Subject: Flying lifebuoy for our beach rescue stations

Dear design office,

We run the lifeguard stations along the coast. Swimmers caught in a current are often lost in the minutes before a boat arrives. We want a lifebuoy that flies: a rescue quadcopter in the form of a life ring. A guard flies it out and sets it down beside the swimmer, who holds on until help comes. It then takes off from the water and flies home. We will call for about 2,000 a year by open tender, and will test sample craft against each figure below.

In the air it must stay up for ten minutes on a charge, and reach a swimmer 800 m out within two minutes. The pilot must see the swimmer by day and at dusk. One guard carries it down the beach, so we ask for 4.9 kg ready to fly.

On the water it must carry 14.5 kg in fresh water, as a common lifebuoy does, and still 10 kg if one part of the hull leaks. The opening must be at least 400 mm clear. It needs a grab rope all round and retroreflective marking on every side. Any one fixing of the rope must take a tow of 900 N, and 190 N straight down.

The rotors must stop by themselves once it floats. A hand that leans on the craft from above with 150 N must not be pressed into a blade.

It lives in salt water, sand and full sun, and must be sealed to IP68. Our lockers take a craft up to 1.05 m square. Station staff must be able to charge it without opening the hull, and to change its batteries with a screwdriver.

Regards,
Coastal Rescue Service, equipment section

**Design reasoning**

**What the brief loads**

Three cases size the craft: hover for ten minutes, a 900 N tow on one rope fixing, and floating with a leak. My mass tally is 5.26 kg of pieces and 0.30 kg of wiring, so 5.56 kg, or 54.5 N. That is over the 4.9 kg asked, and I size the drives for the heavier figure.

**1. The ring is the airframe**

A separate quadcopter could carry a common lifebuoy. But a 2.5 kg buoy plus my motors, propellers, guards, packs and electronics (2.65 kg) is 5.15 kg before there is any frame or wiring. So the hollow ring carries everything itself. It is 750 mm outside and 450 mm inside, with an elliptical section 150 wide and 130 high.

**2. Four rotors cut into the ring**

Ducts standing wholly outside the ring would put each rotor 375 + 160 = 535 mm from the centre. The craft would then be 1,077 mm square, too big for the locker. I sink the ducts deep into the ring from outside, with rotors 600 mm apart, which gives 920 mm. The price is a neck only 42 mm wide beside each duct, through which all cables from bay to bay must pass.

**3. Lift and endurance**

- Each rotor carries 13.6 N in hover. The ideal power for a 304 mm disc is 13.6^1.5 / √(2 × 1.225 × 0.0726) = 119 W. I allow 245 W from the supply, so 980 W in all.
- Two 22.2 V, 4 Ah packs hold 178 Wh. Ten minutes take 163 Wh.
- Each motor is rated 0.3 N m, about what hover takes, and gives 0.55 N m for short peaks. At 8,700 rpm that is 500 W, within its 650 W. I estimate 100 N of peak thrust in all, 1.8 times the weight.
- The propeller sits directly on the motor shaft, which runs in two ball bearings 18 mm apart. There is no gearing.
- The motor hangs in a cup on three hollow struts, with the propeller below it. This leaves about 30 mm or more between guard and blades. At 25 N of thrust a strut carries 8.3 N; as a cantilever 120 mm long with a section modulus of 166 mm³, it sees 6 MPa. Glass-filled PBT breaks at about 120 MPa; even a quarter of that, to allow for fatigue, is five times the load.
- Tip clearance is 5.5 mm, about a millimetre less at two small gate pads.

**4. A thin hull that still floats with a leak**

A rotationally moulded ring would have no joints. But 3 mm walls would add 1.8 mm to over half a square metre of skin, about 1 kg, and thrust would fall to under 1.6 times the weight. I mould eight quarter shells in ASA, which stands sun and salt, with a 1.2 mm skin and about 2 mm round the bores. At 2,000 craft a year that is 8,000 upper and 8,000 lower quarters, which justifies moulds with changeable inserts. Moulding asks for 0.6 degrees of draft and even walls. A 0.5 mm gap at most butt joints takes up shrinkage.

Eight bulkheads part the hull into four equipment bays and four air chambers. Foam filling in the chambers would weigh 5.3 l × 30 g/l = 0.16 kg; the bulkheads weigh 0.06 kg. They are die-cut from 6 mm foam sheet, in halves that close round the cables.

**5. A rope that mustn't tear out**

The 8 mm rope passes through eight lugs and four eyes. In plain ASA, 900 N on a lug's outer hole gives 900 / (2 × 4.24 × 4.2) = 25 MPa in shear, about all the plastic has. So each lug is moulded round a stamped plate of 2 mm 316 stainless. Beside the hole it sees 900 / 10.9 = 83 MPa, and it passes the pull through four keyed holes to the plastic, and so to the hull's wall.

**6. Hands near blades**

The guard is a dome of twelve 2 mm stainless spokes and four wire rings, resistance welded and powder coated. Wire blocks less air than a moulded grille of equal stiffness. Two pairs of steel pins in the underside sense water and stop the rotors.

**7. Openings in a sealed hull**

- Four hatches, 100 x 46 mm, lie under the reflective bands. A pack of 84 x 40 mm passes through. Each lid presses a 2 mm O-ring into a 1.4 mm groove, 30% nominal squeeze.
- Two sealed sockets charge the 8 Ah at 4 A, so in a little over two hours.
- Motor leads enter through a strut and a rubber grommet. Membrane vents even out the pressure.
- A daylight and a near-infrared camera look 33 degrees down through a window in the front.
- The power knob turns a sealed switch through 90 degrees. It carries only a signal; the power board does the switching.

**8. Power, heat and cables**

Hover draws 44 A, 22 A from each pack behind a 40 A time-lag fuse. Full thrust draws 112 A, which the fuses allow only briefly. The speed controllers sit on aluminium plates bonded to the duct walls, which the rotor wash cools. Power leads follow the ring's inner wall, with the signal wires in their own holes. Trays and the camera bracket are laser-cut aluminium, fixed by screws that a driver reaches through the hatches.

**Making**

- Injection moulded: shells, straps, hatch frames, lids, knob and its seat (ASA); motor carriers and covers (PBT-GF30); propellers (PA6-GF30); camera window (PC).
- Compression moulded: grommets and port caps (EPDM).
- Stamped, laser cut, bent or turned: lug inserts, guards, trays, camera bracket, heat plates, pins and spinner nuts.
- Die-cut from foam: bulkheads and battery pads.
- Etched and assembled: the power and flight boards (FR4).
- Bought: motors, speed controllers, packs, cameras, radio, switch, sockets, seals, vents, tape and rope.

**Assembly**

1. Bond the lower quarters and their straps in a jig that holds the four bores. Add heat plates, lower bulkheads and water pins.
2. Fit trays, boards, cameras and controllers; lay the harnesses.
3. Build each upper quarter upside down with its motor. Lay the leads in the open strut, then bond its cover on.
4. Bond on the hatch frames, then the upper quarters one by one. Plug in the leads through the hatches.
5. Fit packs, lids and window; test for leaks.
6. Fit bands, knob, caps, propellers, guards and rope.

For service, peel off a band, undo four screws and lift the lid. The band is renewed afterwards.

**Check against the brief**

- Ten minutes: missed. A calm hover takes 163 of the 178 Wh and leaves only 8%, so wind, old packs or an early cut-off will bring it under ten. The packs must hold more energy and, as they fill their hatches, can only grow taller. The motors, which already hover at about their rated torque, must be rated for more and give at least 1.6 times the new weight in peak thrust; how much has to be worked out for wind, age and all the weight that this list adds.
- 800 m in two minutes: needs 6.7 m/s; speed and radio reach to be tested.
- View by day and at dusk: to be tested. There is no lamp; if the cameras show too little at dusk, one must be added.
- 4.9 kg: missed, at about 5.6 kg. I see no cheap way to shed 0.7 kg, so a question to the service: may it weigh 5.6 kg, plus what the changes in this list add?
- 14.5 kg afloat: to be tested. An estimated 20.8 l displaced, less 5.56 kg, leaves 15.2 kg, which is a thin margin. The changes in this list are likely to use it up, as four more guards like the present ones alone weigh about 0.4 kg; the ring must reach deeper below the blades, to carry them, to keep the blades clear of the water and to make room for the taller packs.
- 10 kg with one leak: about 12 kg by estimate; to be tested. With all four bays flooded only about 3 kg is left.
- 400 mm opening: met, 449 mm between the reflective bands.
- Rope and marking all round: met, with one loop through all twelve fixings and a 58 mm band on each of the four sides.
- 900 N tow: missed; 190 N down: to be tested, on the eyes too, which are plain ASA. The thin skin beside the bore is the next weak place after the lug. A pull across the middle of a rope span multiplies the tension, and may make the wall yield locally from about 450 N. That wall must be thickened until it holds such a pull at 900 N, and the eyes until they hold 900 N in any direction, as a steel plate in them would stand upright and bend under a pull along the ring; the sizes have to be worked out.
- Rotors stop afloat: to be tested.
- Take-off from the water: missed in waves, to be tested in a calm. Unloaded, about a quarter of the hull is under water, and the blades run little more than 10 mm above it.
- 150 N on the guard: missed for fingers; its strength is to be tested. It stops a hand, not a finger: gaps over the blades reach 29 mm, and the underside is open. The rings must close up until no finger reaches a blade, and each duct needs such a guard underneath too; the thrust lost has to be measured, and all added weight comes out of the 0.7 kg to spare afloat. The model below still lacks all the changes asked for in this list, and can't be released without them.
- IP68, salt, sand and sun: to be tested. Lids bow between their corner screws, and the O-ring's squeeze may fall to about 9% there with age. Their long walls must be made stiffer, as the rim beside them has no room for more screws; the section has to be worked out.
- 1.05 m locker: met, 920 mm.
- Charging with the hull shut, batteries by screwdriver: met, but each change of a battery takes a new reflective band.
- 2,000 a year: suits the processes; not costed.

design.py (build123d, millimetres) builds the pieces and their assembly, and ends with product, the parts list, where each made piece names the folder of its shop programs. Its other words: bodies: what moves as one, the first standing still; joins: how the copies of a body hold; joints: a tree, each at 0 in the pose drawn; holds_by: the pair that keeps a setting, or hand, or load; order: each copy with the way it comes from, and how far; show: about six seconds of the product at work; in_place: wound, tied or threaded where it sits; limbs: a latch, tab or flap that bends as part of its piece; yearly: how many are made in a year; spec: the ratings, loads, sizes and flows of such a product; drives: what moves each axis; balances: it walks, flies, swims or balances; harnesses: wires and cables with their ends, holds and runs, cut to length. Part 1 of 3:

FILE: design.py
"""Flying lifebuoy: a life ring that is its own quadcopter airframe.

The hull is four upper and four lower quarter shells, bonded at the seam plane; their butt joints lie under the reflective bands.
Eight bulkheads part it into four equipment bays and four buoyancy chambers.
Heights are measured from the seam plane. A bay's frame has x outward through the middle of the bay and y along the ring.
"""
import functools
import math

from build123d import *


# Ring and ducts; the hollow hull has a seam round its middle
ROTOR_XY = 300
ROTOR_R = ROTOR_XY * math.sqrt(2)
RING_R, RING_W, RING_H = 300, 75, 65  # centre line; half width and half height of the section
DUCT_R, DUCT_H, BORE_R = 160, 32.5, 157.5
BLEND_R, BLEND_TIP_R, BLEND_SINK = 60, 28, 0.12  # the fairing's radius at the seam, and beyond the duct's rim
BLEND_SHAPE = {1: (0, 28, 4.5), -1: (10, 35, 2.5)}  # above and below the seam: how much that radius grows up to the rim; at what height it then shrinks, and how gently
MOUTH_R, RIM_BREAK = 0.5, 0.6  # the rounds at the ledge's roots and at the bore's edges, which run on over the ring; the rim's outer edge
WALL, BORE_WALL, CORNER_R = 1.2, 2, 0.8  # skin, wall round each bore, and inside corners
DRAFT = math.tan(math.radians(0.6))
FLARE = math.tan(math.radians(1))  # of the bore, toward its outlet
GLUE = 0.1  # bond line
LAP_H, LAP_T, LAP_PLAY, LAP_LEAD = 6, 1, 0.3, (2, 0.5)  # tongue and lips of the seam; height and depth of their lead-in
KNUCKLE_ARC = 18  # the solid end of each lip, where it meets the tongue
GATE_POSTS, GATE_POST = (123, -123, 180), 4  # three gates feed a lower shell through ribs behind the duct's wall, at the lugs' webs and over the eye: angles and width
GATE_PADS, GATE_PAD = (28, -28), (1.3, 2.2)  # two more gates feed the duct's hoop, through pads in its bore: angles, depth and width
GATE_POCKET = (3.4, 0.7, 1.3)  # width, depth and reach into the wall of the pocket over each gate's vestige
JOINT_W, JOINT_T, JOINT_TOP, BUTT_GAP = 22, 1.5, 16, 0.5  # strap behind each butt joint, and the gap that takes up the quarters' shrinkage
LEDGE_R, LEDGE_Z, LEDGE_T = 150.5, 30, 2.5
DRAIN_ANGLES, DRAIN_W, KEY_W = (15, -15, 112, -112, 160, -160), 8, 3  # notches in the ledge and keys in the seam, from the duct's outboard point
VENT_ANGLE, VENT_Z, VENT_HOLE = 13, 18, 3  # in the ring's inner wall, out of the rotors' flow
VENT_D, VENT_OPEN, VENT_RIM, VENT_RISE = 29, 20, 1, 8  # the patch behind that hole, its open membrane, the thickness of its rim, and its centre above the hole
LUG_OUTLINE = [(116, 340), (120.5, 372.5), (148.5, 392.5), (180, 389.5), (150, 330)]
LUG_HOLES, LUG_T, LUG_CORNER, LUG_EDGE, LUG_TAPER = [(130.5, 369.5), (151, 383)], 4.2, 16, 1.5, 0.6
LUG_Z = LUG_T / 2 - DUCT_H  # flush with the duct's lower rim
LUG_COVE, LUG_ROWS = 4, (35, 32.5, 30, 27.5, 25, 20, 15)  # the blend in which the hull sweeps out onto it, and the depths of the hull's sections there
INSERT_T, INSERT_RIM, INSERT_BREAK = 2, 2.8, 0.4  # the steel plate in each lug, its width round a rope hole, and the chamfer on which the rope turns
INSERT_BACK, INSERT_HEEL, INSERT_CORNER = 14.5, (11, 6), 3  # its reach behind the holes, under the hull's wall; its corners there clear the duct's bore
INSERT_KEYS = [(0, 0, 7), (-7.5, -9.4, 4.5), (0, -9.4, 4.5), (7.5, -9.4, 4.5)]  # places and bores of the holes through which the lug is keyed to it
EYE_R, EYE_Z, EYE_D, EYE_T, EYE_SKEW = 252, -60, 20, 4.4, 8
EYE_GUSSET, EYE_PAD = (7.8, 3, 16), (36, 28)  # place, thickness and slope of the gussets on both sides of the hole; width and height of the thick wall behind
ROPE_D, ROPE_HOLE, ROPE_SAG = 8, 9, 136
SEAM_Z = ROPE_SAG + ROPE_D / 2
ROOT_RIB, ROOT_WALL = ((327, 149), (362, 118), -6), 2.6  # ends and top of the web behind each lug, and the wall behind lugs and eyes
BAND_W, BAND_T = 58, 0.4

# Buoyancy chambers: each runs from a bulkhead in a duct's neck to one before the next bay
BULKHEAD_T, BULKHEAD_PLAY, BULKHEAD_CORNER = 6, 0.15, 1.2
NECK_ANGLE, BULKHEAD_ANGLES = 46.4, (74.5, 79, 74.5, 79)  # degrees on from the bay at which the quarter starts
POWER_WAY, SIGNAL_WAY = (240.3, 12.4), (255.6, 6)  # radius and bore of the two cable holes
BREATHER_AT, BREATHER_HOLE, BREATHER_D = (RING_R, 45), 6, 14

# Service hatch under each band
HATCH, LID, HATCH_Z, SILL_T = (100, 46, 5), (124, 54.4, 8), 33.5, 3  # length, width, corner
LID_PLAY, LID_T, LID_EAR, FRAME_W, FRAME_Z, FRAME_LEG = 0.5, 1.6, 2.5, 69, 25, 24.2
CORD, GROOVE_W, GROOVE_H, GROOVE_AT = 2, 2.7, 1.4, 2.35  # a soft 92 x 2 O-ring, squeezed most at the screws
LID_HOLES = [(RING_R + x, y) for x in (-57, 57) for y in (-21, 21)]  # in the corners, at the ends of the lid's long walls

# Rotor drive
CUP_R, CUP_WALL, CUP_TOP, CUP_WAIST, CUP_LOW = 29, 2.2, 45, 25, 20
CUP_FLOOR, MOTOR_Z, CUP_HOLE = 41, 38, 10
STRUT_D, STRUT_Z, STRUT_SLOPE, FOOT_D = 15, 18.5, 7, 18
STRUT_BORE = (10.4, 12.8)  # at the cup and at the foot
STRUT_ANGLES, LEAD_ANGLE = (0, 120, 240), 240
MOTOR_PCD, MOTOR_D, BASE_D, BASE_H = 30, 50, 40, 8  # four M3 on a 30 mm circle
STATOR_D, STATOR_Z, STATOR_H, SHAFT_D = 41, 16, 12, 5
BEARING_D, BEARING_H, BEARING_Z = 11, 5, (14, 32)  # 685
HUB_D, HUB_TOP, HUB_LOW, PROP_BORE, SHAFT_END = 22, 4, -8, 6, -20
DRIVE_PIN_R, DRIVE_PIN_D = 7, 3.4
PHASE_R, PHASE_HOLE = 2.6, 2.5  # a hole in the grommet for each 2.9 mm motor lead
BLADE_Z, BLADE_PITCH, BLADE_STEEPEST, BLADE_EDGE = -3, 152, 30, 0.8
BLADE_ROWS = [(8, 4.5, -4.5, 4), (18, 6, -4, 3.8), (28, 9, -4, 3.5), (39, 11, -7, 3.2), (50, 12, -13, 3), (63, 12, -15, 2.8), (80, 11.5, -13, 2.5),
              (100, 10.5, -10.5, 2.2), (120, 9.5, -8, 1.8), (136, 8.5, -5.5, 1.5), (146, 7.5, -4, 1.3), (152, 5, -2, 1.1)]  # radius, leading edge, trailing edge, thickness
SPINNER_D, SPINNER_L, SPINNER_BARREL, SPINNER_TIP = 16, 31, 13, 8
SPINNER_THREAD, SPINNER_DRILL, TOMMY_D, TOMMY_Z = 14, 18, 2.5, 24
GUARD_R, GUARD_T, GUARD_BREAK, GUARD_DOME = 156.5, 0.5, 0.2, 420
GUARD_EYE, GUARD_EYE_T, GUARD_SPOKES, RING_WIRE, SPOKE_WIRE = (26.5, 30), 1.5, 12, 1.5, 2  # wire sizes before the powder coat
GUARD_RINGS = [(44, SPOKE_WIRE), (75, RING_WIRE), (105, RING_WIRE), (133, RING_WIRE)]  # radius and wire
SPOKE_FOOT, SPOKE_BEND, SPOKE_END = (147, 151), 3, 27  # radii between which a spoke lies on the rim's tab
WELD_SET, CROSS_SET = 0.03, 0.3  # how far the welder sinks a spoke into the sheet, and crossed wires into each other
GUARD_SCREW_R, GUARD_HOLE, GUARD_PILOT, GUARD_BOSS_Z = 153.5, 2.6, 1.75, 24
FOOT_PLAY, STRUT_DRAIN = 0.3, (151.5, 2.5)  # bond gap at each foot; place and bore of the hole that drains the strut
EAR_AT, EAR_Z, EAR_W, EAR_T, EAR_HOLE = (153, 12), 22.5, 6.2, 3, 3.1  # two ears at each foot, screwed up against bosses under the ledge; their holes take up the shrinkage

# Knob and charging ports
PANEL_AT, PANEL_TILT, PORT_Y = (324.5, 60), 15, 54
PORT_D, PORT_TOP, PORT_FLARE, PORT_SEAT, PORT_BLEND = 37, 4, 17, 2, 1.5
SOCKET_D, SOCKET_FLANGE, SOCKET_FLANGE_T, SOCKET_MOUTH, SOCKET_END = 16, 24, 2, 11, -12  # M16 x 1 panel socket
CAP_D, CAP_T, TETHER_W, TETHER_T, TETHER_REACH, TETHER_LOOP = 36, 4.5, 10, 1.4, 32.5, 8.5
PEG_X, PEG_D, PEG_END = -25, 3, -8
DIAL_AT, DIAL_TILT = (325, 61.3), 17  # on the skin, and square to it
SEAT_D, SEAT_TOP, KNOB_D, KNOB_GAP = 24, 2, 23, 0.4
KNOB_ROWS = [(3, 21, 20, 9.5), (4.5, 20, 14.5, 6), (7, 18.5, 11.5, 3.5), (12, 16, 9.8, 2), (19, 12, 8, 1.5)]  # height, length, width, corner
KNOB_BORE, KNOB_CORES = 16.5, [(-5.7, 10), (4.3, 14.5)]  # depth; places and depths
GASKET_T, GASKET_SET, SWITCH_W = 2, 1.6, 19  # the switch's gasket, free and fitted; its square body
BUSH_D, BUSH_TOP, SWITCH_Z, SWITCH_END, SPINDLE_D, SPINDLE_FLAT, SPINDLE_TOP = 10, 4.5, -4.9, -18, 6, 1.5, 14  # 6 mm flatted spindle in an M10 x 0.75 bush

# Camera pod: a swelling of the two front lower shells, whose butt joint runs through its middle
POD_AT, POD_TILT, POD_ROOT, POD_SHOULDER = (368, -40.5), 33, 50, (5.5, 4.5)
POD_CROWN, POD_SKIRT, POD_FULL = (-30, 30, 54), (-37.5, 52, 80), 2.8  # top, bottom and half length of its flat crown, and of where it dies into the ring; how full these ovals are
WINDOW_SIZE, WINDOW_H, WINDOW_T, WINDOW_SEAT = (102, 54), 5, 2, 0.8
CREASE_X, CREASE_SLOPE = 5, 7  # under the lenses, the window's face breaks back
LENS_X, LENS_Y, GLASS_D, GLASS_T = -7, 23, 20, 1
LENS_D, LENS_HOLE, LENS_TIP, CAMERA_W, CAMERA_FACE, CAMERA_BACK, CAMERA_SCREW = 14, 17, 2, 19, -14.5, -28.5, 7  # 19 mm camera with an M12 lens

# Equipment in the bays
DECK_Z, SHEET, BEND_R, TRAY_CORNER = -45, 1, 1, 4
DECK_HOLES = [(x, y) for x in (267, 324) for y in (-18, 18)]  # a straight driver reaches them through the hatch
BOSS_D, BOSS_PILOT, CLEAR_3, CLEAR_2 = 5.8, 2.3, 3.4, 2.4
PACK_X, PACK, PAD = 304, (84, 40, 80), (80, 28, 5)  # the pack stands proud of the sill, with room for its lead at the inner end
PACK_GRIP_X, PACK_GRIP = 26, (16, 22, 11)  # the block on top holds its socket, and is its handle
TRAY_W, TRAY_STOP, TRAY_WINDOWS = 56, 16, (18, 14, 28)  # windows: length, width, pitch
BELT_W, BELT_T, BELT_X, BELT_SLOT = 16, 1.2, (-22, 5), 3
ESC_ANGLE, ESC, ESC_SOCKET, ESC_CAN, ESC_PAD = 219, (54, 25, 9), (19, 6), (10, 20), 0.7  # upright on the back of the duct's wall
PLATE, PLATE_T, PLATE_R, PLATE_ANGLE = (112, 80), 0.8, 160, 213  # spreads its heat over that wall, which the rotor's wash cools
BOARD_T, BOARD_HOLE, POWER_BOARD = 1.6, 3.5, (78, 108)
POWER_PLUGS = {"J1": (-20, -6), "J2": (-20, 6), "J3": (-20, -26), "J4": (-20, 41), "J5": (-20, 26), "J6": (-20, -41), "J7": (26, -27), "J8": (26, 27), "J9": (28, 0), "J10": (-4, -48)}
FLIGHT_PLUGS = {"J1": (-23, 6), "J2": (-5, 23), "J3": (-23, -6), "J4": (0, -23), "J5": (23.5, -5), "J6": (6, 23)}
FLIGHT_AT, FLIGHT_BOARD, FLIGHT_PITCH, DAMPER = (289, 0), 56, 30.5, (7, 12)
AVIONICS_X, AVIONICS_Y = (261, 329), (-66, 24)  # with its radio, the tray passes the hatch on edge
FLANGE_W, FLANGE_L, FLANGE_PORT, FLANGE_FOOT = 70, 42, 12, 320
RADIO_AT, RADIO, RADIO_PITCH = (285, -49), (48, 34, 11), 38
RADIO_PLUGS = {"link": (-2, 11), "daylight": (10, 11), "infrared": (18, 11), "left": (14, -4), "right": (14, -11)}
GNSS, GNSS_PATCH, GNSS_SEAT = (25, 25, 6), (18, 18, 4), (295, -56, 62.6)  # under the top skin, beside the band
AERIAL_AT, AERIAL_D, AERIAL_Z, AERIAL_L = (342, 56), 4.8, -46, 80
CLIP_W, CLIP_T = 8, 1
CLIP_BORE, CLIP_Z, CLIPS = 7.6, -5, [(0, 5), (2, 5)]  # on the seam's inner lip; bay and degrees from its middle
PROBES, PROBE_D, PROBE_HEAD, PROBE_TOP = [(286, 64), (300, 64)], 3, 5, -50


def polar(radius, angle, z=0):
    return Vector(radius * math.cos(math.radians(angle)), radius * math.sin(math.radians(angle)), z)


def tan(angle):
    return math.tan(math.radians(angle))


def skin_z(x, y, inset=0):
    """Height of the ring's skin over a point of the seam plane."""
    return (RING_H - inset) * math.sqrt(1 - ((math.hypot(x, y) - RING_R) / (RING_W - inset)) ** 2)


def inner_wall(z, inset):
    """A frame on the wall round the ring's opening, with its z square to it and into the hull."""
    w, h = RING_W - inset, RING_H - inset
    x = w * math.sqrt(1 - (z / h) ** 2)
    return Pos(RING_R - x, 0, z) * Rot(0, math.degrees(math.atan2(x / w**2, -z / h**2)), 0)


ON_FLOOR = (Align.CENTER, Align.CENTER, Align.MIN)
DIAGONAL = Plane((0, 0, 0), z_dir=(1, -1, 0))
NEXT_BAY, OVER = Rot(0, 0, 90), Rot(180, 0, 0)
DUCT = Pos(ROTOR_XY, ROTOR_XY, 0) * Rot(0, 0, 45)
STRUT = Pos(BORE_R, 0, STRUT_Z) * Rot(0, 90 + STRUT_SLOPE, 0)  # z runs outward, from the duct's bore
STRUT_ROOT = (CUP_R - BORE_R) / math.cos(math.radians(STRUT_SLOPE))
LEAD_STRUT = DUCT * Rot(0, 0, LEAD_ANGLE) * STRUT
VENT = Rot(0, 0, VENT_ANGLE) * inner_wall(VENT_Z, WALL)
EARS = [Rot(0, 0, angle) * Pos(EAR_AT[0], s * EAR_AT[1], EAR_Z) for angle in STRUT_ANGLES for s in (-1, 1)]
EYE = Rot(0, 0, 45) * Pos(EYE_R, 0, EYE_Z)
EYE_BORE = EYE * Rot(90 - EYE_SKEW, 0, 0)  # slanted, so that the drill clears the ring
LUG_TOP = Plane((0, LUG_HOLES[1][1], LUG_Z + LUG_T / 2), z_dir=(0, tan(LUG_TAPER), 1))
LUG_PITCH = math.dist(*LUG_HOLES)
LUGS = [Plane((Vector(*a, LUG_Z) + Vector(*b, LUG_Z)) / 2, x_dir=Vector(b) - Vector(a)).location
        for a, b in (LUG_HOLES, [hole[::-1] for hole in LUG_HOLES[::-1]])]  # amid a lug's two holes, with y outward
PANEL = Pos(PANEL_AT[0], 0, PANEL_AT[1]) * Rot(0, PANEL_TILT, 0)
DIAL = Pos(DIAL_AT[0], 0, DIAL_AT[1]) * Rot(0, DIAL_TILT, 0)
POD = Pos(POD_AT[0], 0, POD_AT[1]) * Rot(0, 90 + POD_TILT, 0)
SPOKE_Z = LEDGE_Z + GUARD_T + SPOKE_WIRE / 2 - WELD_SET
SPOKE_RISE = math.degrees(math.asin(SPOKE_FOOT[0] / (GUARD_DOME + SPOKE_BEND)))
SPOKE_ARC = SPOKE_RISE - math.degrees(math.asin(SPOKE_END / GUARD_DOME))
GUARD_CENTRE = SPOKE_Z + SPOKE_BEND - SPOKE_FOOT[0] / tan(SPOKE_RISE)
ON_WALL = Pos(PLATE_R, 0, 0) * Rot(0, 90, 0)
HEAT_PLATE = DUCT * Rot(0, 0, PLATE_ANGLE) * ON_WALL * Rot(0, 0, 90)
CONTROLLER = DUCT * Rot(0, 0, ESC_ANGLE) * ON_WALL * Pos(0, 0, PLATE_T + ESC_PAD) * Rot(0, 0, 180)
TRAY_TOP = DECK_Z + SHEET
FLANGE_MID = (POD * Pos(0, 0, CAMERA_BACK - SHEET / 2)).position
FLANGE_X = FLANGE_MID.X - (FLANGE_MID.Z - TRAY_TOP - SHEET / 2) * tan(POD_TILT)  # where the camera flange meets its foot
TRAY_L = PACK[0] + 2 * SHEET
BELT_Y = PACK[1] / 2 + BELT_T / 2
CAMERA_HOLES = [(LENS_X + s * CAMERA_SCREW, y + s * CAMERA_SCREW) for y in (-LENS_Y, LENS_Y) for s in (-1, 1)]
DAMPER_HOLES = [(FLIGHT_AT[0] + a * FLIGHT_PITCH / 2, FLIGHT_AT[1] + b * FLIGHT_PITCH / 2) for a in (-1, 1) for b in (-1, 1)]
RADIO_HOLES = [(RADIO_AT[0] + s * RADIO_PITCH / 2, RADIO_AT[1]) for s in (-1, 1)]


def turned(*points):
    """A profile of (radius, height) points, turned about Z."""
    with BuildPart(mode=Mode.PRIVATE) as body:
        with BuildSketch(Plane.XZ):
            Polygon(*points, align=None)
        revolve(axis=Axis.Z)
    return body.part


def sector(start, arc, *points):
    """The same, through a part of a turn."""
    with BuildPart(mode=Mode.PRIVATE) as body:
        with BuildSketch(Plane.XZ.rotated((0, 0, start))):
            Polygon(*points, align=None)
        revolve(axis=Axis.Z, revolution_arc=arc)
    return body.part


def rod(d, z0, z1, d1=None):
    """A cylinder or cone on the Z axis: d at z0, d1 at z1."""
    return turned((0, z0), (d / 2, z0), ((d1 or d) / 2, z1), (0, z1))


def web(length, thick, z0, z1, thick1):
    """A drafted rib along X: thick at z0, thick1 at z1."""
    with BuildPart(mode=Mode.PRIVATE) as body:
        with BuildSketch(Plane.YZ):
            Polygon((-thick / 2, z0), (thick / 2, z0), (thick1 / 2, z1), (-thick1 / 2, z1), align=None)
        extrude(amount=length / 2, both=True)
    return body.part


def oblong(size, z0, z1, grow0=0, grow1=0):
    """A round-ended block, long along Y, grown by so much a side at each end."""
    with BuildPart(mode=Mode.PRIVATE) as body:
        for z, grow in ((z0, grow0), (z1, grow1)):
            with BuildSketch(Plane.XY.offset(z)):
                SlotOverall(size[0] + 2 * grow, size[1] + 2 * grow, rotation=90)
        loft(ruled=True)
    return body.part


def folded(plane, width, *corners):
    """A strip of sheet, bent at the corners of its middle line."""
    with BuildPart(mode=Mode.PRIVATE) as body:
        with BuildSketch(plane):
            with BuildLine():
                FilletPolyline(*corners, radius=BEND_R + SHEET / 2)
            trace(line_width=SHEET)
        extrude(amount=width / 2, both=True)
    return body.part


# ---------------------------------------------------------------- hull


def ring_length(inset, arc=40):
    """The full section of the ring, about the middle of a bay."""
    with BuildPart(mode=Mode.PRIVATE) as body:
        with BuildSketch(Plane.XZ.rotated((0, 0, -arc / 2))):
            with Locations((RING_R, 0)):
                Ellipse(RING_W - inset, RING_H - inset, rotation=180)
        revolve(axis=Axis.Z, revolution_arc=arc)
    return body.part


def hatch_block(size, grow, z0, z1, taper=0):
    """A rounded block about the middle of a bay, grown by so much a side at z0."""
    with BuildPart(mode=Mode.PRIVATE) as body:
        with BuildSketch(Plane.XY.offset(z0)):
            with Locations((RING_R, 0)):
                RectangleRounded(size[0] + 2 * grow, size[1] + 2 * grow, size[2] + grow)
        extrude(amount=z1 - z0, taper=taper)
    return body.part


def hatch_well(grow=0, z0=HATCH_Z):
    return hatch_block(LID, LID_PLAY + grow, z0, 70, -0.6)


def blend_radius(inset, z, way):
    growth, height, ease = BLEND_SHAPE[way]
    return inset + BLEND_TIP_R + (BLEND_R + growth * (z / DUCT_H) ** 2 - BLEND_TIP_R) / (1 + math.exp((z - height + 0.8 * inset) / ease))


def blend_centre(inset, z, way):
    """The centre of the arc that touches ring and duct at this height. Over the duct's rim it runs out into the bore."""
    radius = blend_radius(inset, z, way)
    run_out = 3 * math.log1p(math.exp((z - DUCT_H + 1 + inset / 2) / 2))
    to_ring = radius + RING_R + (RING_W - inset - BLEND_SINK) * math.sqrt(1 - (z / (RING_H - inset - BLEND_SINK)) ** 2)
    to_duct = radius + DUCT_R - inset - BLEND_SINK - z * DRAFT - run_out
    return polar(to_ring, 45 - math.degrees(math.acos((to_ring**2 + ROTOR_R**2 - to_duct**2) / (2 * to_ring * ROTOR_R))))


def blend(inset, way):
    """The fairing between ring and duct."""
    with BuildPart(mode=Mode.PRIVATE) as body:
        for z in (2.5 * k for k in range(24)):
            centre, radius = blend_centre(inset, z, way), blend_radius(inset, z, way)
            a, b = -centre.normalized() * radius, (DUCT.position - centre).normalized() * radius
            middle = (a + b).normalized() * radius
            with BuildSketch(Plane.XY.offset(way * z)):
                with BuildLine():
                    ThreePointArc(centre + a, centre + middle, centre + b)
                    Polyline(centre + b, centre + middle * (1 + BLEND_TIP_R / radius), centre + a)
                make_face()
        loft()
    return body.part


def azimuth(vector):
    return math.degrees(math.atan2(vector.Y, vector.X))


BLEND_AXIS = blend_centre(WALL, 0, -1)
BLEND_START, BLEND_END = azimuth(DUCT.position - BLEND_AXIS), azimuth(BLEND_AXIS) + 180  # seen from its centre: at the duct, at the ring
LIP_BACK = LAP_PLAY + LAP_T + 0.35  # how far a lip stands inside its wall


def butt_gaps(first=BUTT_GAP):
    return [end * Pos(RING_R, 0, 0) * Box(3 * RING_W, gap, 3 * RING_H, mode=Mode.PRIVATE) for end, gap in ((Location(), first), (NEXT_BAY, BUTT_GAP))]


def knuckle_rooms(grow=0):
    """Where the lower shell's lips and gate ribs cross the rebate of the upper one, and the pockets over its gates."""
    radius, top = BLEND_R + WALL + 0.25 - grow, LAP_H + GLUE + grow
    knuckle = Pos(BLEND_AXIS) * sector(BLEND_START + 2, KNUCKLE_ARC - 1.5 + grow, (radius, -1), (radius + 8, -1), (radius + 8, top), (radius + 0.1, top))
    rib, (width, depth, reach) = GATE_POST + 2 * (LAP_PLAY + grow), GATE_POCKET
    slot = Pos(BORE_R, 0, 0) * web(2 * GATE_POST, rib + 0.2, -1, top, rib)
    pocket = Pos(BORE_R, 0, 0) * web(2 * (reach + 2 * grow), width + 2 * grow + 0.1, LAP_H - 1, top + depth, width + 2 * grow)
    return [knuckle, knuckle.mirror(DIAGONAL), *[DUCT * Rot(0, 0, angle) * slot for angle in GATE_POSTS], *[DUCT * Rot(0, 0, angle) * pocket for angle in GATE_POSTS + GATE_PADS]]


@functools.cache
def ring_quarter(inset, way, pod=False):
    """The upper (1) or lower (-1) half of a quarter of the ring, with its two fairings."""
    fairing = blend(inset, way)
    with BuildPart(mode=Mode.PRIVATE) as body:
        with BuildSketch(Plane.XZ):
            with BuildLine():
                arch = EllipticalCenterArc((RING_R, 0), RING_W - inset, RING_H - inset, start_angle=90 - 90 * way, arc_size=180)
                Line(arch @ 1, arch @ 0)
            make_face()
        revolve(axis=Axis.Z, revolution_arc=90)
        add([fairing, fairing.mirror(DIAGONAL)])
        if pod:
            add(pod_swell(inset))
    return body.part


@functools.cache
def room(way, pod=False, inset=WALL, bore_wall=BORE_WALL):
    """The dry space in a quarter shell."""
    d = 2 * (BORE_R + bore_wall)
    with BuildPart(mode=Mode.PRIVATE) as body:
        add(ring_quarter(inset, way, pod))
        add(DUCT * rod(d - 2 * DRAFT, -way, 70 * way, d + 140 * DRAFT), mode=Mode.SUBTRACT)
        if inset == WALL:
            fillet(body.edges(Select.NEW).filter_by(lambda edge: way * edge.center().Z > 0.1), CORNER_R)
    return body.part


def mid_wall(way, pod=False):
    """The same, grown into the walls."""
    return room(way, pod, WALL / 2, BORE_WALL - 0.4)


def ring_gap(point, inset):
    """Negative inside the ring's skin; and the way out of it."""
    out, w, h = polar(1, azimuth(point)), RING_W - inset, RING_H - inset
    across = point.dot(out) - RING_R
    return math.hypot(across / w, point.Z / h) - 1, (out * across / w**2 + Vector(0, 0, point.Z / h**2)).normalized()


def oval(size, angle, shrink, lean=0):
    """A point of the pod's plan; lean narrows it away from the butt joint."""
    (top, bottom, half), (x, y, _) = size, polar(1, angle)
    reach = (abs(x) ** POD_FULL + abs(y) ** POD_FULL) ** (-1 / POD_FULL)
    along = (half - shrink) * y * reach
    return Vector((top + bottom) / 2 + ((bottom - top) / 2 - shrink - lean * along) * x * reach, along)


def pod_flank(angle, inset):
    """The curve that leaves the pod's crown level, and lands tangent on the ring's skin. The room inside has draft toward the butt joint."""
    depth, lean = (inset + WINDOW_SEAT, DRAFT) if inset else (0, 0)
    edge = oval(POD_CROWN, angle, 0.4 * depth, 1.5 * lean)
    crown = (POD * Pos(edge - (0, 0, depth + edge.Y * lean))).position
    skirt, axis = (POD * Pos(oval(POD_SKIRT, angle, 1.75 * inset, 3 * lean))).position, POD.z_axis.direction
    for _ in range(40):
        gap, normal = ring_gap(skirt, inset + BLEND_SINK)
        skirt -= axis * gap * RING_H
    chord = skirt - crown
    leave, land = ((chord - n * chord.dot(n)).normalized() for n in (axis, normal))
    return [crown, crown + leave * (POD_SHOULDER[0] + POD_SHOULDER[1] * leave.Y**2 - 0.6 * depth), skirt - land * chord.length / 3, skirt]


@functools.cache
def pod_swell(inset):
    """Half of the bulge that carries the camera window, in a bay's frame."""
    flanks = [Edge.make_bezier(*pod_flank(angle, inset)) for angle in range(-90, 270, 5)]
    ovals = [Wire(Edge.make_spline([flank.position_at(k / 10) for flank in flanks], periodic=True, parameters=list(range(len(flanks) + 1)))) for k in range(11)]
    foot = Wire(Edge.make_spline([(POD * Pos(oval(POD_CROWN, angle, 20) - (0, 0, POD_ROOT))).position for angle in range(-90, 270, 5)], periodic=True, parameters=list(range(len(flanks) + 1))))
    skin = [Face(ovals[0]), *Shell.make_loft(ovals).faces(), *Shell.make_loft([ovals[-1], foot], ruled=True).faces(), Face(foot)]
    return Solid(Shell(skin)).split(Plane.XZ, keep=Keep.BOTTOM)


def port_boss(inset, top):
    return rod(PORT_D - 2 * inset + 2 * (PORT_TOP + 12) * tan(PORT_FLARE), -12, top, PORT_D - 2 * inset + 2 * (PORT_TOP - top) * tan(PORT_FLARE))


def drilled(moulding, holes):
    """Each hole is a frame, a diameter, and a depth along the frame's z."""
    with BuildPart() as piece:
        add(moulding)
        add([frame * turned((0, 0), (d / 2, 0), (d / 2, depth), (0, depth + d / 2 / tan(59))) for frame, d, depth in holes], mode=Mode.SUBTRACT)
    return piece.part


@functools.cache
def upper_moulding():
    under = LEDGE_Z - LEDGE_T
    with BuildPart() as shell:
        add(DUCT * rod(2 * DUCT_R, 0, DUCT_H, 2 * (DUCT_R - DUCT_H * DRAFT)))
        chamfer(shell.edges().sort_by(Axis.Z)[-1], RIM_BREAK)
        add(ring_quarter(0, 1))
        # Bore, with the seam's rebate and the guard's ledge
        rebate = BORE_R + LAP_T + LAP_PLAY
        add(DUCT * turned((0, -1), (rebate + 0.05, -1), (rebate - 0.05, LAP_H + GLUE), (BORE_R - LAP_H * DRAFT, LAP_H + GLUE), (BORE_R - under * DRAFT, under),
                          (LEDGE_R, under), (LEDGE_R, LEDGE_Z), (BORE_R, LEDGE_Z), (BORE_R + 1, 70), (0, 70)), mode=Mode.SUBTRACT)
        fillet(shell.edges(Select.NEW).filter_by_position(Axis.Z, DUCT_H - 0.1, RING_H), MOUTH_R)
        fillet([ledge.outer_wire().edge() for ledge in shell.faces().filter_by(Plane.XY).filter_by_position(Axis.Z, under - 0.1, LEDGE_Z + 0.1)], MOUTH_R)
        # Bosses for the guard's screws and for the struts' ears, drains, keys that clock the seam
        add([DUCT * Pos(polar(GUARD_SCREW_R, angle)) * rod(4.4, GUARD_BOSS_Z, under + 1, 4.6) for angle in range(0, 360, 360 // GUARD_SPOKES) if angle not in STRUT_ANGLES])
        add([DUCT * ear * rod(4.6, 0, under + 1 - EAR_Z, 4.8) for ear in EARS])
        with Locations(DUCT * Pos(0, 0, LEDGE_Z)), PolarLocations(GUARD_SCREW_R, GUARD_SPOKES):
            Hole(GUARD_PILOT / 2, 8)
        with Locations(DUCT), Locations(*EARS):
            Hole(GUARD_PILOT / 2, 10)
        drain = Pos(LEDGE_R, 0, 0) * web(2 * (BORE_R - LEDGE_R) - 0.4, DRAIN_W, under - 1, LEDGE_Z + 1, DRAIN_W)
        add([DUCT * Rot(0, 0, angle) * drain for angle in DRAIN_ANGLES], mode=Mode.SUBTRACT)
        add([DUCT * Rot(0, 0, angle) * Pos(BORE_R + 0.85, 0, 0) * web(1.5, KEY_W, 0, LAP_H + 1, KEY_W + 0.4) for angle in DRAIN_ANGLES])
        add(room(1), mode=Mode.SUBTRACT)
        add(knuckle_rooms() + butt_gaps(), mode=Mode.SUBTRACT)
        add([end * hatch_well(0, HATCH_Z - SILL_T) for end in (Location(), NEXT_BAY)], mode=Mode.SUBTRACT)
    return shell.part


UPPER_HOLES = [(LEAD_STRUT * Pos(0, 0, -2), STRUT_BORE[1], 5.5), (VENT * Pos(0, 0, -WALL - 1), VENT_HOLE, 4)]


def fore_moulding():
    with BuildPart() as shell:
        add(upper_moulding())
        add(NEXT_BAY * Pos(GNSS_SEAT) * block((GNSS_PATCH[0] + 2, GNSS_PATCH[1] + 2, 4), 2) & ring_quarter(WALL / 2, 1))  # flat seat for the satellite receiver
    return shell.part


def make_upper_shell():
    return drilled(fore_moulding(), UPPER_HOLES)


def bay_end(side):
    """A bay's frame, seen from the shell that lies on its -y or +y side."""
    return NEXT_BAY if side < 0 else Location()


def port_frame(side):
    return bay_end(side) * PANEL * Pos(0, side * PORT_Y, 0)


def rear_moulding(side):
    x, y, z = (port_frame(side) * Pos(PEG_X + 0.3, 0, PEG_END + 1)).position
    bar = web(10, PEG_D + 2.8, z - 4, skin_z(x, y, WALL / 2), PEG_D + 3.2)
    with BuildPart() as shell:
        add(upper_moulding())
        add(port_frame(side) * port_boss(0, PORT_TOP) - mid_wall(1))
        fillet(shell.edges(Select.NEW), PORT_BLEND)
        add(port_frame(side) * port_boss(WALL, PORT_SEAT), mode=Mode.SUBTRACT)
        add(Pos(x, y, 0) * (bar & NEXT_BAY * bar))  # keeps the peg's hole blind
    return shell.part


def port_holes(side):
    return [(port_frame(side) * Pos(x, 0, PORT_TOP + 1) * OVER, d, PORT_TOP + 1.2 - PEG_END) for x, d in ((0, SOCKET_D + 0.5), (PEG_X, PEG_D))]


def make_upper_shell_left():
    return drilled(rear_moulding(-1), UPPER_HOLES + port_holes(-1))


def make_upper_shell_right():
    return drilled(rear_moulding(1), UPPER_HOLES + port_holes(1))


@functools.cache
def rope_lug():
    """A tab in the corner between ring and duct, with the blend at its root."""
    with BuildPart(mode=Mode.PRIVATE) as lug:
        with BuildSketch(Plane.XY.offset(-LUG_ROWS[0])) as plan:
            Polygon(*LUG_OUTLINE[::-1], align=None)
            fillet(plan.vertices().filter_by(lambda v: (round(v.X, 1), round(v.Y, 1)) in LUG_OUTLINE[1:3]), LUG_CORNER)
        extrude(amount=3 * LUG_T)
        split(bisect_by=LUG_TOP, keep=Keep.BOTTOM)
        fillet(lug.faces().sort_by(Axis.Z)[-1].edges(), LUG_EDGE)
        add(lug_wall())
        fillet(lug.edges(Select.NEW).filter_by(lambda edge: edge.center().Z > 0.1 - LUG_ROWS[0]), LUG_COVE)
        split(bisect_by=Plane.XY.offset(-DUCT_H))
    return lug.part


def lug_wall():
    """The hull behind a lug, just under its skin."""
    with BuildPart(mode=Mode.PRIVATE) as body:
        for z in LUG_ROWS:
            centre, radius = blend_centre(0, z, -1), blend_radius(0, z, -1) + BLEND_SINK
            a, b = -centre.normalized() * radius, (DUCT.position - centre).normalized() * radius
            on_duct = [DUCT.position + (centre + b - DUCT.position).rotate(Axis.Z, angle) for angle in (8, 16)]
            with BuildSketch(Plane.XY.offset(-z)):
                with BuildLine():
                    ThreePointArc(centre + a, centre + (a + b).normalized() * radius, centre + b)
                    ThreePointArc(centre + b, *on_duct)
                    Polyline(on_duct[1], (RING_R, on_duct[1].Y), (RING_R, (centre + a).Y), centre + a)
                make_face()
        loft()
    return body.part.mirror(DIAGONAL)


def gusset(thick, *corners):
    """A rib in the XZ plane, thick at z = 0 and drafted downward."""
    with BuildPart(mode=Mode.PRIVATE) as rib:
        with BuildSketch(Plane.XZ):
            Polygon(*corners, align=None)
        extrude(amount=thick, both=True)
        add(web(100, thick - 60 * DRAFT, -30, 30, thick + 60 * DRAFT), mode=Mode.INTERSECT)
    return rib.part


def make_lug_insert():
    """Moulded into a lug, it takes the rope's pull from both holes to the hull's wall. It fits either lug, either face up."""
    end, front = (LUG_PITCH + ROPE_HOLE) / 2 + INSERT_RIM, ROPE_HOLE / 2 + INSERT_RIM
    side = [(end - INSERT_HEEL[0], -INSERT_BACK), (end, INSERT_HEEL[1] - INSERT_BACK), (end, front)]
    with BuildPart() as insert:
        with BuildSketch() as outline:
            Polygon(*side, *[(-x, y) for x, y in side[::-1]], align=None)
            fillet(outline.vertices().filter_by(lambda v: v.Y < 0), INSERT_CORNER)
            fillet(outline.vertices().group_by(Axis.Y)[-1], front)
            for x, y, bore in INSERT_KEYS:
                with Locations((x, y)):
                    Circle(bore / 2, mode=Mode.SUBTRACT)
        extrude(amount=INSERT_T / 2, both=True)
        with GridLocations(LUG_PITCH, 0, 2, 1):
            Hole(ROPE_HOLE / 2)
        chamfer(insert.edges(Select.LAST).filter_by(GeomType.CIRCLE), INSERT_BREAK)
    return insert.part


def rope_pins():
    """They form a lug's two holes and their mouths; in the mould, the insert sits on their cones."""
    r, seat = ROPE_HOLE / 2, INSERT_BREAK - INSERT_T / 2
    pin = turned((0, -LUG_T), (r + LUG_T + seat, -LUG_T), (r, seat), (r, LUG_T), (0, LUG_T))
    return [place * pin for place in GridLocations(LUG_PITCH, 0, 2, 1)]


def lug_cores():
    with BuildPart(mode=Mode.PRIVATE) as cores:
        add([make_lug_insert(), *rope_pins()])
    return cores.part


def rope_eye():
    with BuildPart(mode=Mode.PRIVATE) as eye:
        with BuildSketch(Plane.XZ):
            with BuildLine():
                tip = CenterArc((0, 0), EYE_D / 2, 184, 172)
                Polyline(tip @ 1, tip @ 1 + (tip % 1) * 24, tip @ 0 - (tip % 0) * 24, tip @ 0)
            make_face()
        extrude(amount=EYE_T, both=True)
        add(web(30, EYE_T - 0.4, -10, 25, EYE_T + 0.4), mode=Mode.INTERSECT)
        x, thick, slope = EYE_GUSSET
        with GridLocations(2 * x, 0, 2, 1):
            add(gusset(thick, (-1.8, -4), (1.8, -4), (1.8 + 28 * tan(slope), 24), (-1.8 - 28 * tan(slope), 24)), rotation=(0, 0, 90))
    return EYE * eye.part


def seam_lip(wall, side, start, arc, more=0, foot=(1.3, -14)):
    """The lap that stands up behind a wall of that radius; side is 1 if the dry space lies inside the radius."""
    back, (lead, taper) = LIP_BACK + more, LAP_LEAD
    section = [(-0.5, 0), (LAP_PLAY - 0.1, 0), (LAP_PLAY + 0.1, LAP_H - lead), (LAP_PLAY + 0.2 + taper, LAP_H), (back - 0.1, LAP_H), (back + 0.1, foot[1]), foot, (0, -10.5)]
    return sector(start, arc, *[(wall - side * inward, z) for inward, z in section])


def outlet(grow=0):
    """The bore of a lower shell."""
    return DUCT * turned((0, 20), (BORE_R + grow, 20), (BORE_R + grow, 0), (BORE_R + grow + 70 * FLARE, -70), (0, -70))


def seam_lips():
    """Unbroken from butt joint to butt joint: along the inner wall, and along the outer wall and round each fairing into the duct's tongue."""
    radius = BLEND_R + WALL + 0.15
    knuckle = seam_lip(radius, -1, BLEND_START + 8, KNUCKLE_ARC, 5, (2, -27)).split(Plane((0, 0, 0), z_dir=polar(1, BLEND_START + KNUCKLE_ARC - 89.5, -DRAFT)))
    outer = [seam_lip(RING_R + RING_W - WALL, 1, 0, azimuth(BLEND_AXIS) + 0.1),
             Pos(BLEND_AXIS) * seam_lip(radius, -1, BLEND_START + KNUCKLE_ARC, BLEND_END - BLEND_START - KNUCKLE_ARC),
             Pos(BLEND_AXIS) * knuckle - outlet(0.2)]
    return [seam_lip(RING_R - RING_W + WALL, -1, 0, 90), *outer, *[lip.mirror(DIAGONAL) for lip in outer]]


def post(x, y, d, top, pod):
    """A drafted boss that stands on the floor of a lower shell."""
    return Pos(x, y, 0) * rod(d + 2 * (top + 70) * DRAFT, -70, top, d) & ring_quarter(WALL / 2, -1, pod)


def floor_z(x, y, pod):
    return min(spot.Z for spot, _ in room(-1, pod).find_intersection_points(Axis((x, y, 0), (0, 0, -1))))


def pad_zones():
    """Where the lower shell's wall is thick: behind its two lugs and its eye."""
    lug = Pos(330, 104, -70) * Box(66, 74, 60, align=Align.MIN, mode=Mode.PRIVATE)
    return [lug, lug.mirror(DIAGONAL), EYE * web(50, EYE_PAD[0], -10, EYE_PAD[1], EYE_PAD[0] - 2)]


def gate_post(angle):
    wall, back = BORE_R + 0.3, BORE_R + GATE_POST
    with BuildPart(mode=Mode.PRIVATE) as rib:
        add(DUCT * Rot(0, 0, angle) * Pos(BORE_R, 0, 0) * web(3 * GATE_POST, GATE_POST + 1, EYE_Z, LAP_H, GATE_POST - 0.2))
        add(DUCT * turned((wall, LAP_H), (wall, 0), (wall + 70 * FLARE, -70), (back + 0.4, -70), (back - 0.4, LAP_H)), mode=Mode.INTERSECT)
        add((rib.part - ring_quarter(WALL / 2, -1)).solids().sort_by(Axis.Z)[0], mode=Mode.SUBTRACT)
    return rib.part


def window_seat():
    """Its wall leans, to take a bead of sealant."""
    return POD * oblong(WINDOW_SIZE, -WINDOW_SEAT, 1, 0.2, 0.2 + (WINDOW_SEAT + 1) * tan(POD_TILT + 2))

@functools.cache
def lower_moulding(pod=False):
    lug, cores = rope_lug(), lug_cores()
    a, b, top = Vector(ROOT_RIB[0]), Vector(ROOT_RIB[1]), ROOT_RIB[2]
    dry = mid_wall(-1)
    rib = Plane((a + b) / 2, x_dir=b - a) * web((b - a).length, 2.4, -RING_H, top, 1.3) & dry
    thin = room(-1, False, ROOT_WALL, BORE_WALL / 2)
    bosses = [(x, y) if y > 0 else (-y, x) for x, y in DECK_HOLES]
    with BuildPart() as shell:
        add(DUCT * rod(2 * DUCT_R, 0, -DUCT_H, 2 * (DUCT_R - DUCT_H * DRAFT)))
        add(ring_quarter(0, -1, pod))
        add([lug, lug.mirror(DIAGONAL), rope_eye()])
        add(outlet(), mode=Mode.SUBTRACT)
        fillet(shell.edges(Select.NEW).filter_by_position(Axis.Z, -RING_H, 0.1 - DUCT_H), MOUTH_R)
        add(room(-1), mode=Mode.SUBTRACT)
        # Tongue round the duct, lips along the ring
        add(DUCT * turned((BORE_R, 0), (BORE_R + LAP_T + 0.03, 0), (BORE_R + LAP_T - 0.05, LAP_H - LAP_LEAD[0]), (BORE_R + LAP_T - LAP_LEAD[1], LAP_H), (BORE_R - LAP_H * DRAFT, LAP_H)))
        add([DUCT * Rot(0, 0, angle) * Pos(BORE_R, 0, 0) * web(2 * GATE_POCKET[2], KEY_W + 0.9, -GATE_POCKET[1], LAP_H + 1, KEY_W + 1.3) for angle in DRAIN_ANGLES], mode=Mode.SUBTRACT)
        pad = gusset(GATE_PAD[1], (0.45, -9), (0.35, LAP_H), (-GATE_PAD[0], LAP_H), (0.1 - GATE_PAD[0], 0))
        add([DUCT * Rot(0, 0, angle) * Pos(BORE_R, 0, 0) * pad for angle in GATE_PADS])
        add(seam_lips())
        if pod:
            add([pod_swell(WALL), window_seat()], mode=Mode.SUBTRACT)
        # Thick walls and webs behind the lugs and the eye, bosses for the trays
        add([(zone & dry) - thin for zone in pad_zones()])
        add([rib, rib.mirror(DIAGONAL), *[gate_post(angle) for angle in GATE_POSTS]])
        add(butt_gaps(GLUE if pod else BUTT_GAP), mode=Mode.SUBTRACT)  # the joint through the pod is closed first, and tight
        add([post(x, y, BOSS_D, DECK_Z, pod) for x, y in bosses])
        add([Pos(x, y, 0) * rod(BOSS_PILOT - 0.25, floor_z(x, y, pod) + 1, DECK_Z + 1, BOSS_PILOT + 0.15) for x, y in bosses], mode=Mode.SUBTRACT)
        # The lugs' inserts and rope holes
        with Locations(*LUGS):
            add(cores, mode=Mode.SUBTRACT)
    return shell.part


ROPE_DRILLING = [(EYE_BORE * Pos(0, 0, -EYE_T), ROPE_HOLE, 2 * EYE_T)]


def make_lower_shell():
    return drilled(lower_moulding(), ROPE_DRILLING)


def sensing_moulding(moulding):
    """With the seats of two water pins."""
    with BuildPart() as shell:
        add(moulding)
        for x, y in PROBES:
            add(post(x, y, BOSS_D, PROBE_TOP - 5, False))
            add(Pos(x, y, 0) * turned((0, -70), (PROBE_HEAD / 2 + GLUE, -70), (PROBE_HEAD / 2 + GLUE, 0.7 - RING_H), (PROBE_D / 2 + GLUE, 0.7 - RING_H),
                                     (PROBE_D / 2 + GLUE, PROBE_TOP), (0, PROBE_TOP)), mode=Mode.SUBTRACT)
    return shell.part


def make_lower_shell_rear():
    return drilled(sensing_moulding(lower_moulding()), ROPE_DRILLING)


def front_moulding(side):
    """With half of the camera pod, and an aerial's socket."""
    with BuildPart() as shell:
        add(lower_moulding(True))
        add(post(*AERIAL_AT, AERIAL_D + 2.8, AERIAL_Z + 14, True))
        with Locations(AERIAL_AT):
            add([rod(AERIAL_D + 2 * GLUE, AERIAL_Z, AERIAL_Z + 15, AERIAL_D + 2 * GLUE + 0.32), rod(AERIAL_D - 1.2, floor_z(*AERIAL_AT, True) + 1.5, AERIAL_Z + 1, AERIAL_D - 1)], mode=Mode.SUBTRACT)
    return sensing_moulding(shell.part) if side > 0 else shell.part.mirror(DIAGONAL)


def lens_hole(side):
    return [(bay_end(side) * POD * Pos(LENS_X, side * LENS_Y, 0) * OVER, LENS_HOLE, 4)]


def make_lower_shell_left():
    return drilled(front_moulding(1), ROPE_DRILLING + lens_hole(1))


def make_lower_shell_right():
    return drilled(front_moulding(-1), ROPE_DRILLING + lens_hole(-1))


def strap_arch(inset, lean, foot):
    """The ring's section above that height, drafted both ways from the joint."""
    with BuildPart(mode=Mode.PRIVATE) as body:
        for y in (-JOINT_W / 2, 0, JOINT_W / 2):
            with BuildSketch(Plane.XZ.offset(y)):
                with Locations((RING_R, 0)):
                    Ellipse(RING_W - inset - lean * abs(y), RING_H - inset - lean * abs(y))
        loft(ruled=True)
        with BuildSketch(Plane.YZ):
            Polygon((-JOINT_W, foot + lean * JOINT_W), (0, foot), (JOINT_W, foot + lean * JOINT_W), (JOINT_W, RING_H), (-JOINT_W, RING_H), align=None)
        extrude(amount=RING_R + RING_W, mode=Mode.INTERSECT)
    return body.part


def pod_arch(inset, lean):
    """The pod's section, likewise."""
    with BuildPart(mode=Mode.PRIVATE) as body:
        for y in (-JOINT_W / 2, 0, JOINT_W / 2):
            brow, chin = (pod_flank(angle, inset + lean * abs(y)) for angle in (180, 0))
            with BuildSketch(Plane.XZ.offset(y)):
                with BuildLine():
                    for flank in (brow, chin):
                        Bezier(*[(p.X, -p.Z) for p in flank])
                    Polyline(*[(p.X, -p.Z) for p in (brow[0], chin[0])])
                    Polyline(*[(p.X, -p.Z) for p in (brow[-1], (POD * Pos(0, 0, -POD_ROOT)).position, chin[-1])])
                make_face()
        loft(ruled=True)
    return body.part


def make_joint_strap(pod=False):
    """Behind the butt joint of two lower shells. Its ends step past their lips and across the seam, and the hatch frame's legs lap them."""
    skin, ends = WALL + GLUE, WALL + 2 * GLUE + JOINT_T
    with BuildPart() as strap:
        add([strap_arch(skin, FLARE, 15), strap_arch(ends, FLARE, -JOINT_TOP)])
        if pod:
            add(pod_arch(skin, 1.5 * FLARE))
            add(pod_arch(skin + JOINT_T, -DRAFT), mode=Mode.SUBTRACT)
        add([strap_arch(skin + JOINT_T, -DRAFT, 17), strap_arch(ends + JOINT_T, -DRAFT, -2 * JOINT_TOP)], mode=Mode.SUBTRACT)
    return strap.part


def make_pod_strap():
    return make_joint_strap(pod=True)


def make_hatch_frame():
    """Bonded behind the butt joint of two upper shells; its sill carries the lid's O-ring, and its screw holes are blind."""
    sill = HATCH_Z - SILL_T
    with BuildPart() as frame:
        add([Pos(RING_R, 0, 0) * web(2.2 * RING_W, JOINT_W, LAP_H + 2 * GLUE, FRAME_Z + 1, FRAME_LEG), Pos(RING_R, 0, 0) * web(2.2 * RING_W, FRAME_W, FRAME_Z, 70, FRAME_W - 1.5)])
        add(ring_length(WALL + GLUE + JOINT_T), mode=Mode.SUBTRACT)
        add(hatch_well(JOINT_T, sill))
        fillet(frame.edges(Select.NEW).filter_by(lambda edge: abs(ring_gap(edge @ 0.5, WALL + GLUE + JOINT_T)[0]) < 0.001), CORNER_R)
        add(ring_length(WALL + GLUE), mode=Mode.INTERSECT)
        add([Pos(*at) * rod(BOSS_D, HATCH_Z - 9.2, sill + 1, BOSS_D + 0.2) for at in LID_HOLES])
        well = hatch_well()
        add([well.fillet(CORNER_R, well.edges().group_by(Axis.Z)[0]), hatch_block(HATCH, 0, sill - 1, 70)], mode=Mode.SUBTRACT)
        add(hatch_block(HATCH, GROOVE_AT + GROOVE_W / 2, HATCH_Z - GROOVE_H, 70) - hatch_block(HATCH, GROOVE_AT - GROOVE_W / 2, 0, 70), mode=Mode.SUBTRACT)
        add([Pos(*at) * rod(BOSS_PILOT - 0.1, HATCH_Z - 8, HATCH_Z + 1, BOSS_PILOT + 0.1) for at in LID_HOLES], mode=Mode.SUBTRACT)
    return frame.part


def make_hatch_lid():
    """Flush with the ring's skin; four screws draw its rim down on the sill."""
    with BuildPart() as lid:
        add(hatch_block(HATCH, GROOVE_AT + CORD / 2, HATCH_Z, 70, 0.6))
        add(hatch_block(LID, 0, HATCH_Z, HATCH_Z + LID_EAR))
        fillet(lid.edges(Select.NEW), CORNER_R)
        add(ring_length(0), mode=Mode.INTERSECT)
        with BuildPart(mode=Mode.SUBTRACT) as hollow:
            add(hatch_block(HATCH, GROOVE_AT - CORD / 2, HATCH_Z, 70, 0.6))
            add(ring_length(LID_T), mode=Mode.INTERSECT)
            fillet(hollow.edges(Select.NEW), 1.5 * CORNER_R)
        with Locations((0, 0, HATCH_Z)), Locations(*LID_HOLES):
            Hole(CLEAR_3 / 2, 2 * LID_EAR)
    return lid.part


def switch_lid_moulding():
    with BuildPart() as lid:
        add(make_hatch_lid())
        add(DIAL * rod(21, SWITCH_Z + GASKET_SET, -1.2, 23))  # flat seat for the switch and its gasket
        x, _, z = (DIAL * Pos(0, 0, SWITCH_Z - 5)).position
        add([Pos(x, s * (SWITCH_W / 2 + 1), 0) * web(SWITCH_W, 1.5, z, RING_H, 1.8) & ring_length(LID_T / 2) for s in (-1, 1)])  # cheeks that keep its body from turning
    return lid.part


BUSH_HOLE = [(DIAL * Pos(0, 0, 1) * OVER, BUSH_D + 0.2, 6)]


def make_switch_lid():
    return drilled(switch_lid_moulding(), BUSH_HOLE)


def make_hatch_seal():
    z = HATCH_Z - GROOVE_H + CORD / 2
    with BuildPart() as ring:
        with BuildSketch(Plane.XZ):
            with Locations((RING_R + HATCH[0] / 2 + GROOVE_AT, z)):
                Circle(CORD / 2)
        sweep(path=hatch_block(HATCH, GROOVE_AT, 0, z).faces().sort_by(Axis.Z)[-1].outer_wire())
    return ring.part


def bulkhead(way, neck=False):
    """The upper (1) or lower (-1) half of a wall across the ring, of closed-cell foam sheet: x is the radius, y the height. The two halves close round the cables."""
    inset, lip = WALL + BULKHEAD_PLAY, RING_W - WALL - LIP_BACK - BULKHEAD_PLAY
    with BuildPart() as wall:
        with BuildSketch() as outline:
            with Locations((RING_R, 0)):
                Ellipse(RING_W - inset, RING_H - inset)
            with Locations((RING_R, LAP_H + LAP_PLAY)), GridLocations(2 * lip + 10, 0, 2, 1):
                Rectangle(10, 40, align=(Align.CENTER, Align.MAX), mode=Mode.SUBTRACT)
            split(bisect_by=Plane.XZ, keep=Keep.BOTTOM if way > 0 else Keep.TOP)
            if neck:
                duct = ROTOR_R - BORE_R - BORE_WALL - GLUE
                Polygon((duct, 0), (duct - 70 * DRAFT, -70), (ROTOR_R, -70), (ROTOR_R, 70), (duct - 70 * DRAFT, 70), align=None, mode=Mode.SUBTRACT)
                with BuildSketch(mode=Mode.SUBTRACT):  # the thick wall behind the rope eye
                    with Locations((RING_R, EYE_Z + EYE_PAD[1] + BULKHEAD_PLAY)):
                        Rectangle(2 * RING_W, RING_H, align=(Align.CENTER, Align.MAX))
                    with Locations((RING_R, 0)):
                        Ellipse(RING_W - ROOT_WALL - BULKHEAD_PLAY, RING_H - ROOT_WALL - BULKHEAD_PLAY, mode=Mode.SUBTRACT)
                fillet(outline.vertices().sort_by(lambda v: way * v.Y)[-1], BULKHEAD_CORNER)
            for radius, bore in (POWER_WAY, SIGNAL_WAY):
                with Locations((radius, 0)):
                    Circle(bore / 2, mode=Mode.SUBTRACT)
            if way > 0 and not neck:
                with Locations(BREATHER_AT):
                    Circle(BREATHER_HOLE / 2, mode=Mode.SUBTRACT)
        extrude(amount=BULKHEAD_T)
    return wall.part


def make_lower_bulkhead():
    return bulkhead(-1)


def make_upper_bulkhead():
    return bulkhead(1)


def make_lower_neck_bulkhead():
    return bulkhead(-1, neck=True)


def make_upper_neck_bulkhead():
    return bulkhead(1, neck=True)


def make_breather():
    """Lets air, and no water, pass between a chamber and the next bay."""
    with BuildPart() as patch:
        Cylinder(BREATHER_D / 2, 0.4, align=ON_FLOOR)
    return patch.part


def make_band():
    with BuildPart() as band:
        add(ring_length(-GLUE - BAND_T, 20))
        add(ring_length(-GLUE), mode=Mode.SUBTRACT)
        with Locations((RING_R, 0, 0)):
            Box(3 * RING_W, BAND_W, 3 * RING_H, mode=Mode.INTERSECT)
    return band.part


def make_rear_band():
    with BuildPart() as band:
        add(make_band())
        with Locations(DIAL):
            Hole(SEAT_D / 2 + 1.2, 8)
    return band.part


def make_front_band():
    with BuildPart() as band:
        add(make_band())
        with Locations((pod_flank(0, 0)[-1].X, 0, 0)):
            Box(2 * RING_W, 2 * BAND_W, 2 * RING_H, align=(Align.MIN, Align.CENTER, Align.MAX), mode=Mode.SUBTRACT)
    return band.part


def make_rope():
    """One spliced loop: a bight along each bay, up and down through each lug, and two bights under each duct."""
    inner, outer = (Vector(*hole, LUG_Z) for hole in LUG_HOLES)
    in_eye = EYE.position - (0, 0, 0.25)  # it lies on the hole's lower edge
    with BuildPart() as rope:
        with BuildLine() as path:
            Spline((0, outer.Y, -ROPE_SAG), (55, outer.Y, -129), (100, outer.Y, -111), (137, outer.Y, -76), outer - (0, 0, 10), tangents=[(1, 0, 0), (0, 0, 1)])
            Line(outer - (0, 0, 10), outer)
            TangentArc(outer, inner, tangent=(0, 0, 1))
            Line(inner, inner - (0, 0, 3))
            Spline(inner - (0, 0, 3), (131, 358, -57), (133, 325, -80), (139, 275, -91), (152, 222, -78), in_eye, tangents=[(0, 0, -1), (1, -1, 0)])
        with BuildSketch(Plane((0, outer.Y, -ROPE_SAG), z_dir=(1, 0, 0))):
            Circle(ROPE_D / 2)
        sweep(path=path.wire())
        for plane in (DIAGONAL, Plane.YZ, Plane.XZ):
            mirror(about=plane)
    return rope.part


# ---------------------------------------------------------------- rotor drive


def strut_bores(grow=0):
    bore = STRUT * rod(STRUT_BORE[0] + grow, STRUT_ROOT - 4, 2, STRUT_BORE[1] + grow)
    return [Rot(0, 0, angle) * bore for angle in STRUT_ANGLES]


def strut_z(radius):
    return STRUT_Z + (BORE_R - radius) * tan(STRUT_SLOPE)


def under_struts(lift=0, reach=2 * BORE_R):
    """All that lies under the cone through the struts' axes, which is level across the cup."""
    return Rot(0, 0, 60) * turned((0, -60), (reach, -60), (reach, strut_z(reach) + lift), (CUP_R + 0.5, strut_z(CUP_R + 0.5) + lift), (0, strut_z(CUP_R + 0.5) + lift))


@functools.cache
def motor_mount():
    """The motor's cup on its three hollow struts."""
    # Moulded as two halves and bonded along the struts' sides
    root, under, inside, r = STRUT_ROOT, LEDGE_Z - LEDGE_T, CUP_R - CUP_WALL, STRUT_D / 2
    strut = STRUT * turned((0, root - 4), (r + 1.3, root - 4), (r + 1.3, root - 1.5), (r + 0.4, root + 1), (r, root + 4), (r, -9), (r + 0.4, -5), (FOOT_D / 2, -2), (FOOT_D / 2, 3), (0, 3))
    pad = Pos(GUARD_SCREW_R, 0, 0) * rod(6.4, STRUT_Z + 2, under + 1, 6)
    ears = Pos(EAR_AT[0], 0, 0) * oblong((2 * EAR_AT[1] + EAR_W, EAR_W), EAR_Z - EAR_T, EAR_Z, 0.05)
    with BuildPart() as carrier:
        add(turned((0, CUP_LOW), (CUP_R - 1.1, CUP_LOW), (CUP_R - 0.15, CUP_WAIST), (CUP_R, strut_z(CUP_R + 2)), (CUP_R - 0.15, CUP_TOP), (0, CUP_TOP)))
        fillet(carrier.edges().sort_by(Axis.Z)[-1], 0.8)
        add([Rot(0, 0, angle) * shape for angle in STRUT_ANGLES for shape in (strut, pad, ears)])
        # The feet lie against the duct's bore and under its ledge
        add(turned((BORE_R - FOOT_PLAY, 0), (170, 0), (170, 35), (LEDGE_R - 1, 35), (LEDGE_R - 1, under), (BORE_R - FOOT_PLAY - under * DRAFT, under)), mode=Mode.SUBTRACT)
        add(rod(2 * inside, CUP_LOW - 1, MOTOR_Z, 2 * inside - 0.5), mode=Mode.SUBTRACT)
        add(turned((0, CUP_FLOOR), (inside - 1.2, CUP_FLOOR), (inside - 0.1, CUP_FLOOR + 1.1), (inside, CUP_TOP + 1), (0, CUP_TOP + 1)), mode=Mode.SUBTRACT)
        add(strut_bores(), mode=Mode.SUBTRACT)
        with Locations((0, 0, CUP_FLOOR)):
            with PolarLocations(MOTOR_PCD / 2, 4, 45):
                Hole(CLEAR_3 / 2, 5)
        with Locations((0, 0, under)), PolarLocations(GUARD_SCREW_R, 3):
            Hole(GUARD_PILOT / 2, 5)
        with Locations(*EARS):
            Hole(EAR_HOLE / 2, EAR_T + 1)
    return carrier.part


def cover_gate_pocket(grow=0):
    """In the carrier's joint face, over the vestige of the cover's gate."""
    width, depth, reach = GATE_POCKET
    return Pos(CUP_WALL - CUP_R, 0, strut_z(CUP_R)) * web(2 * (reach + grow), width + 2 * grow + 0.1, -1, depth + grow, width + 2 * grow)


def carrier_moulding():
    with BuildPart() as carrier:
        add(motor_mount())
        add(under_struts(), mode=Mode.SUBTRACT)
        add(cover_gate_pocket(), mode=Mode.SUBTRACT)
    return carrier.part


CUP_DRILLING = [(Pos(0, 0, CUP_TOP) * OVER, CUP_HOLE, CUP_TOP - MOTOR_Z + 1)]


def make_carrier():
    return drilled(carrier_moulding(), CUP_DRILLING)


def make_carrier_cover():
    with BuildPart() as cover:
        add(motor_mount())
        add(under_struts(-0.05), mode=Mode.INTERSECT)
        with Locations(*[polar(STRUT_DRAIN[0], angle, STRUT_Z) for angle in STRUT_ANGLES]):
            Hole(STRUT_DRAIN[1] / 2, FOOT_D)
    return cover.part
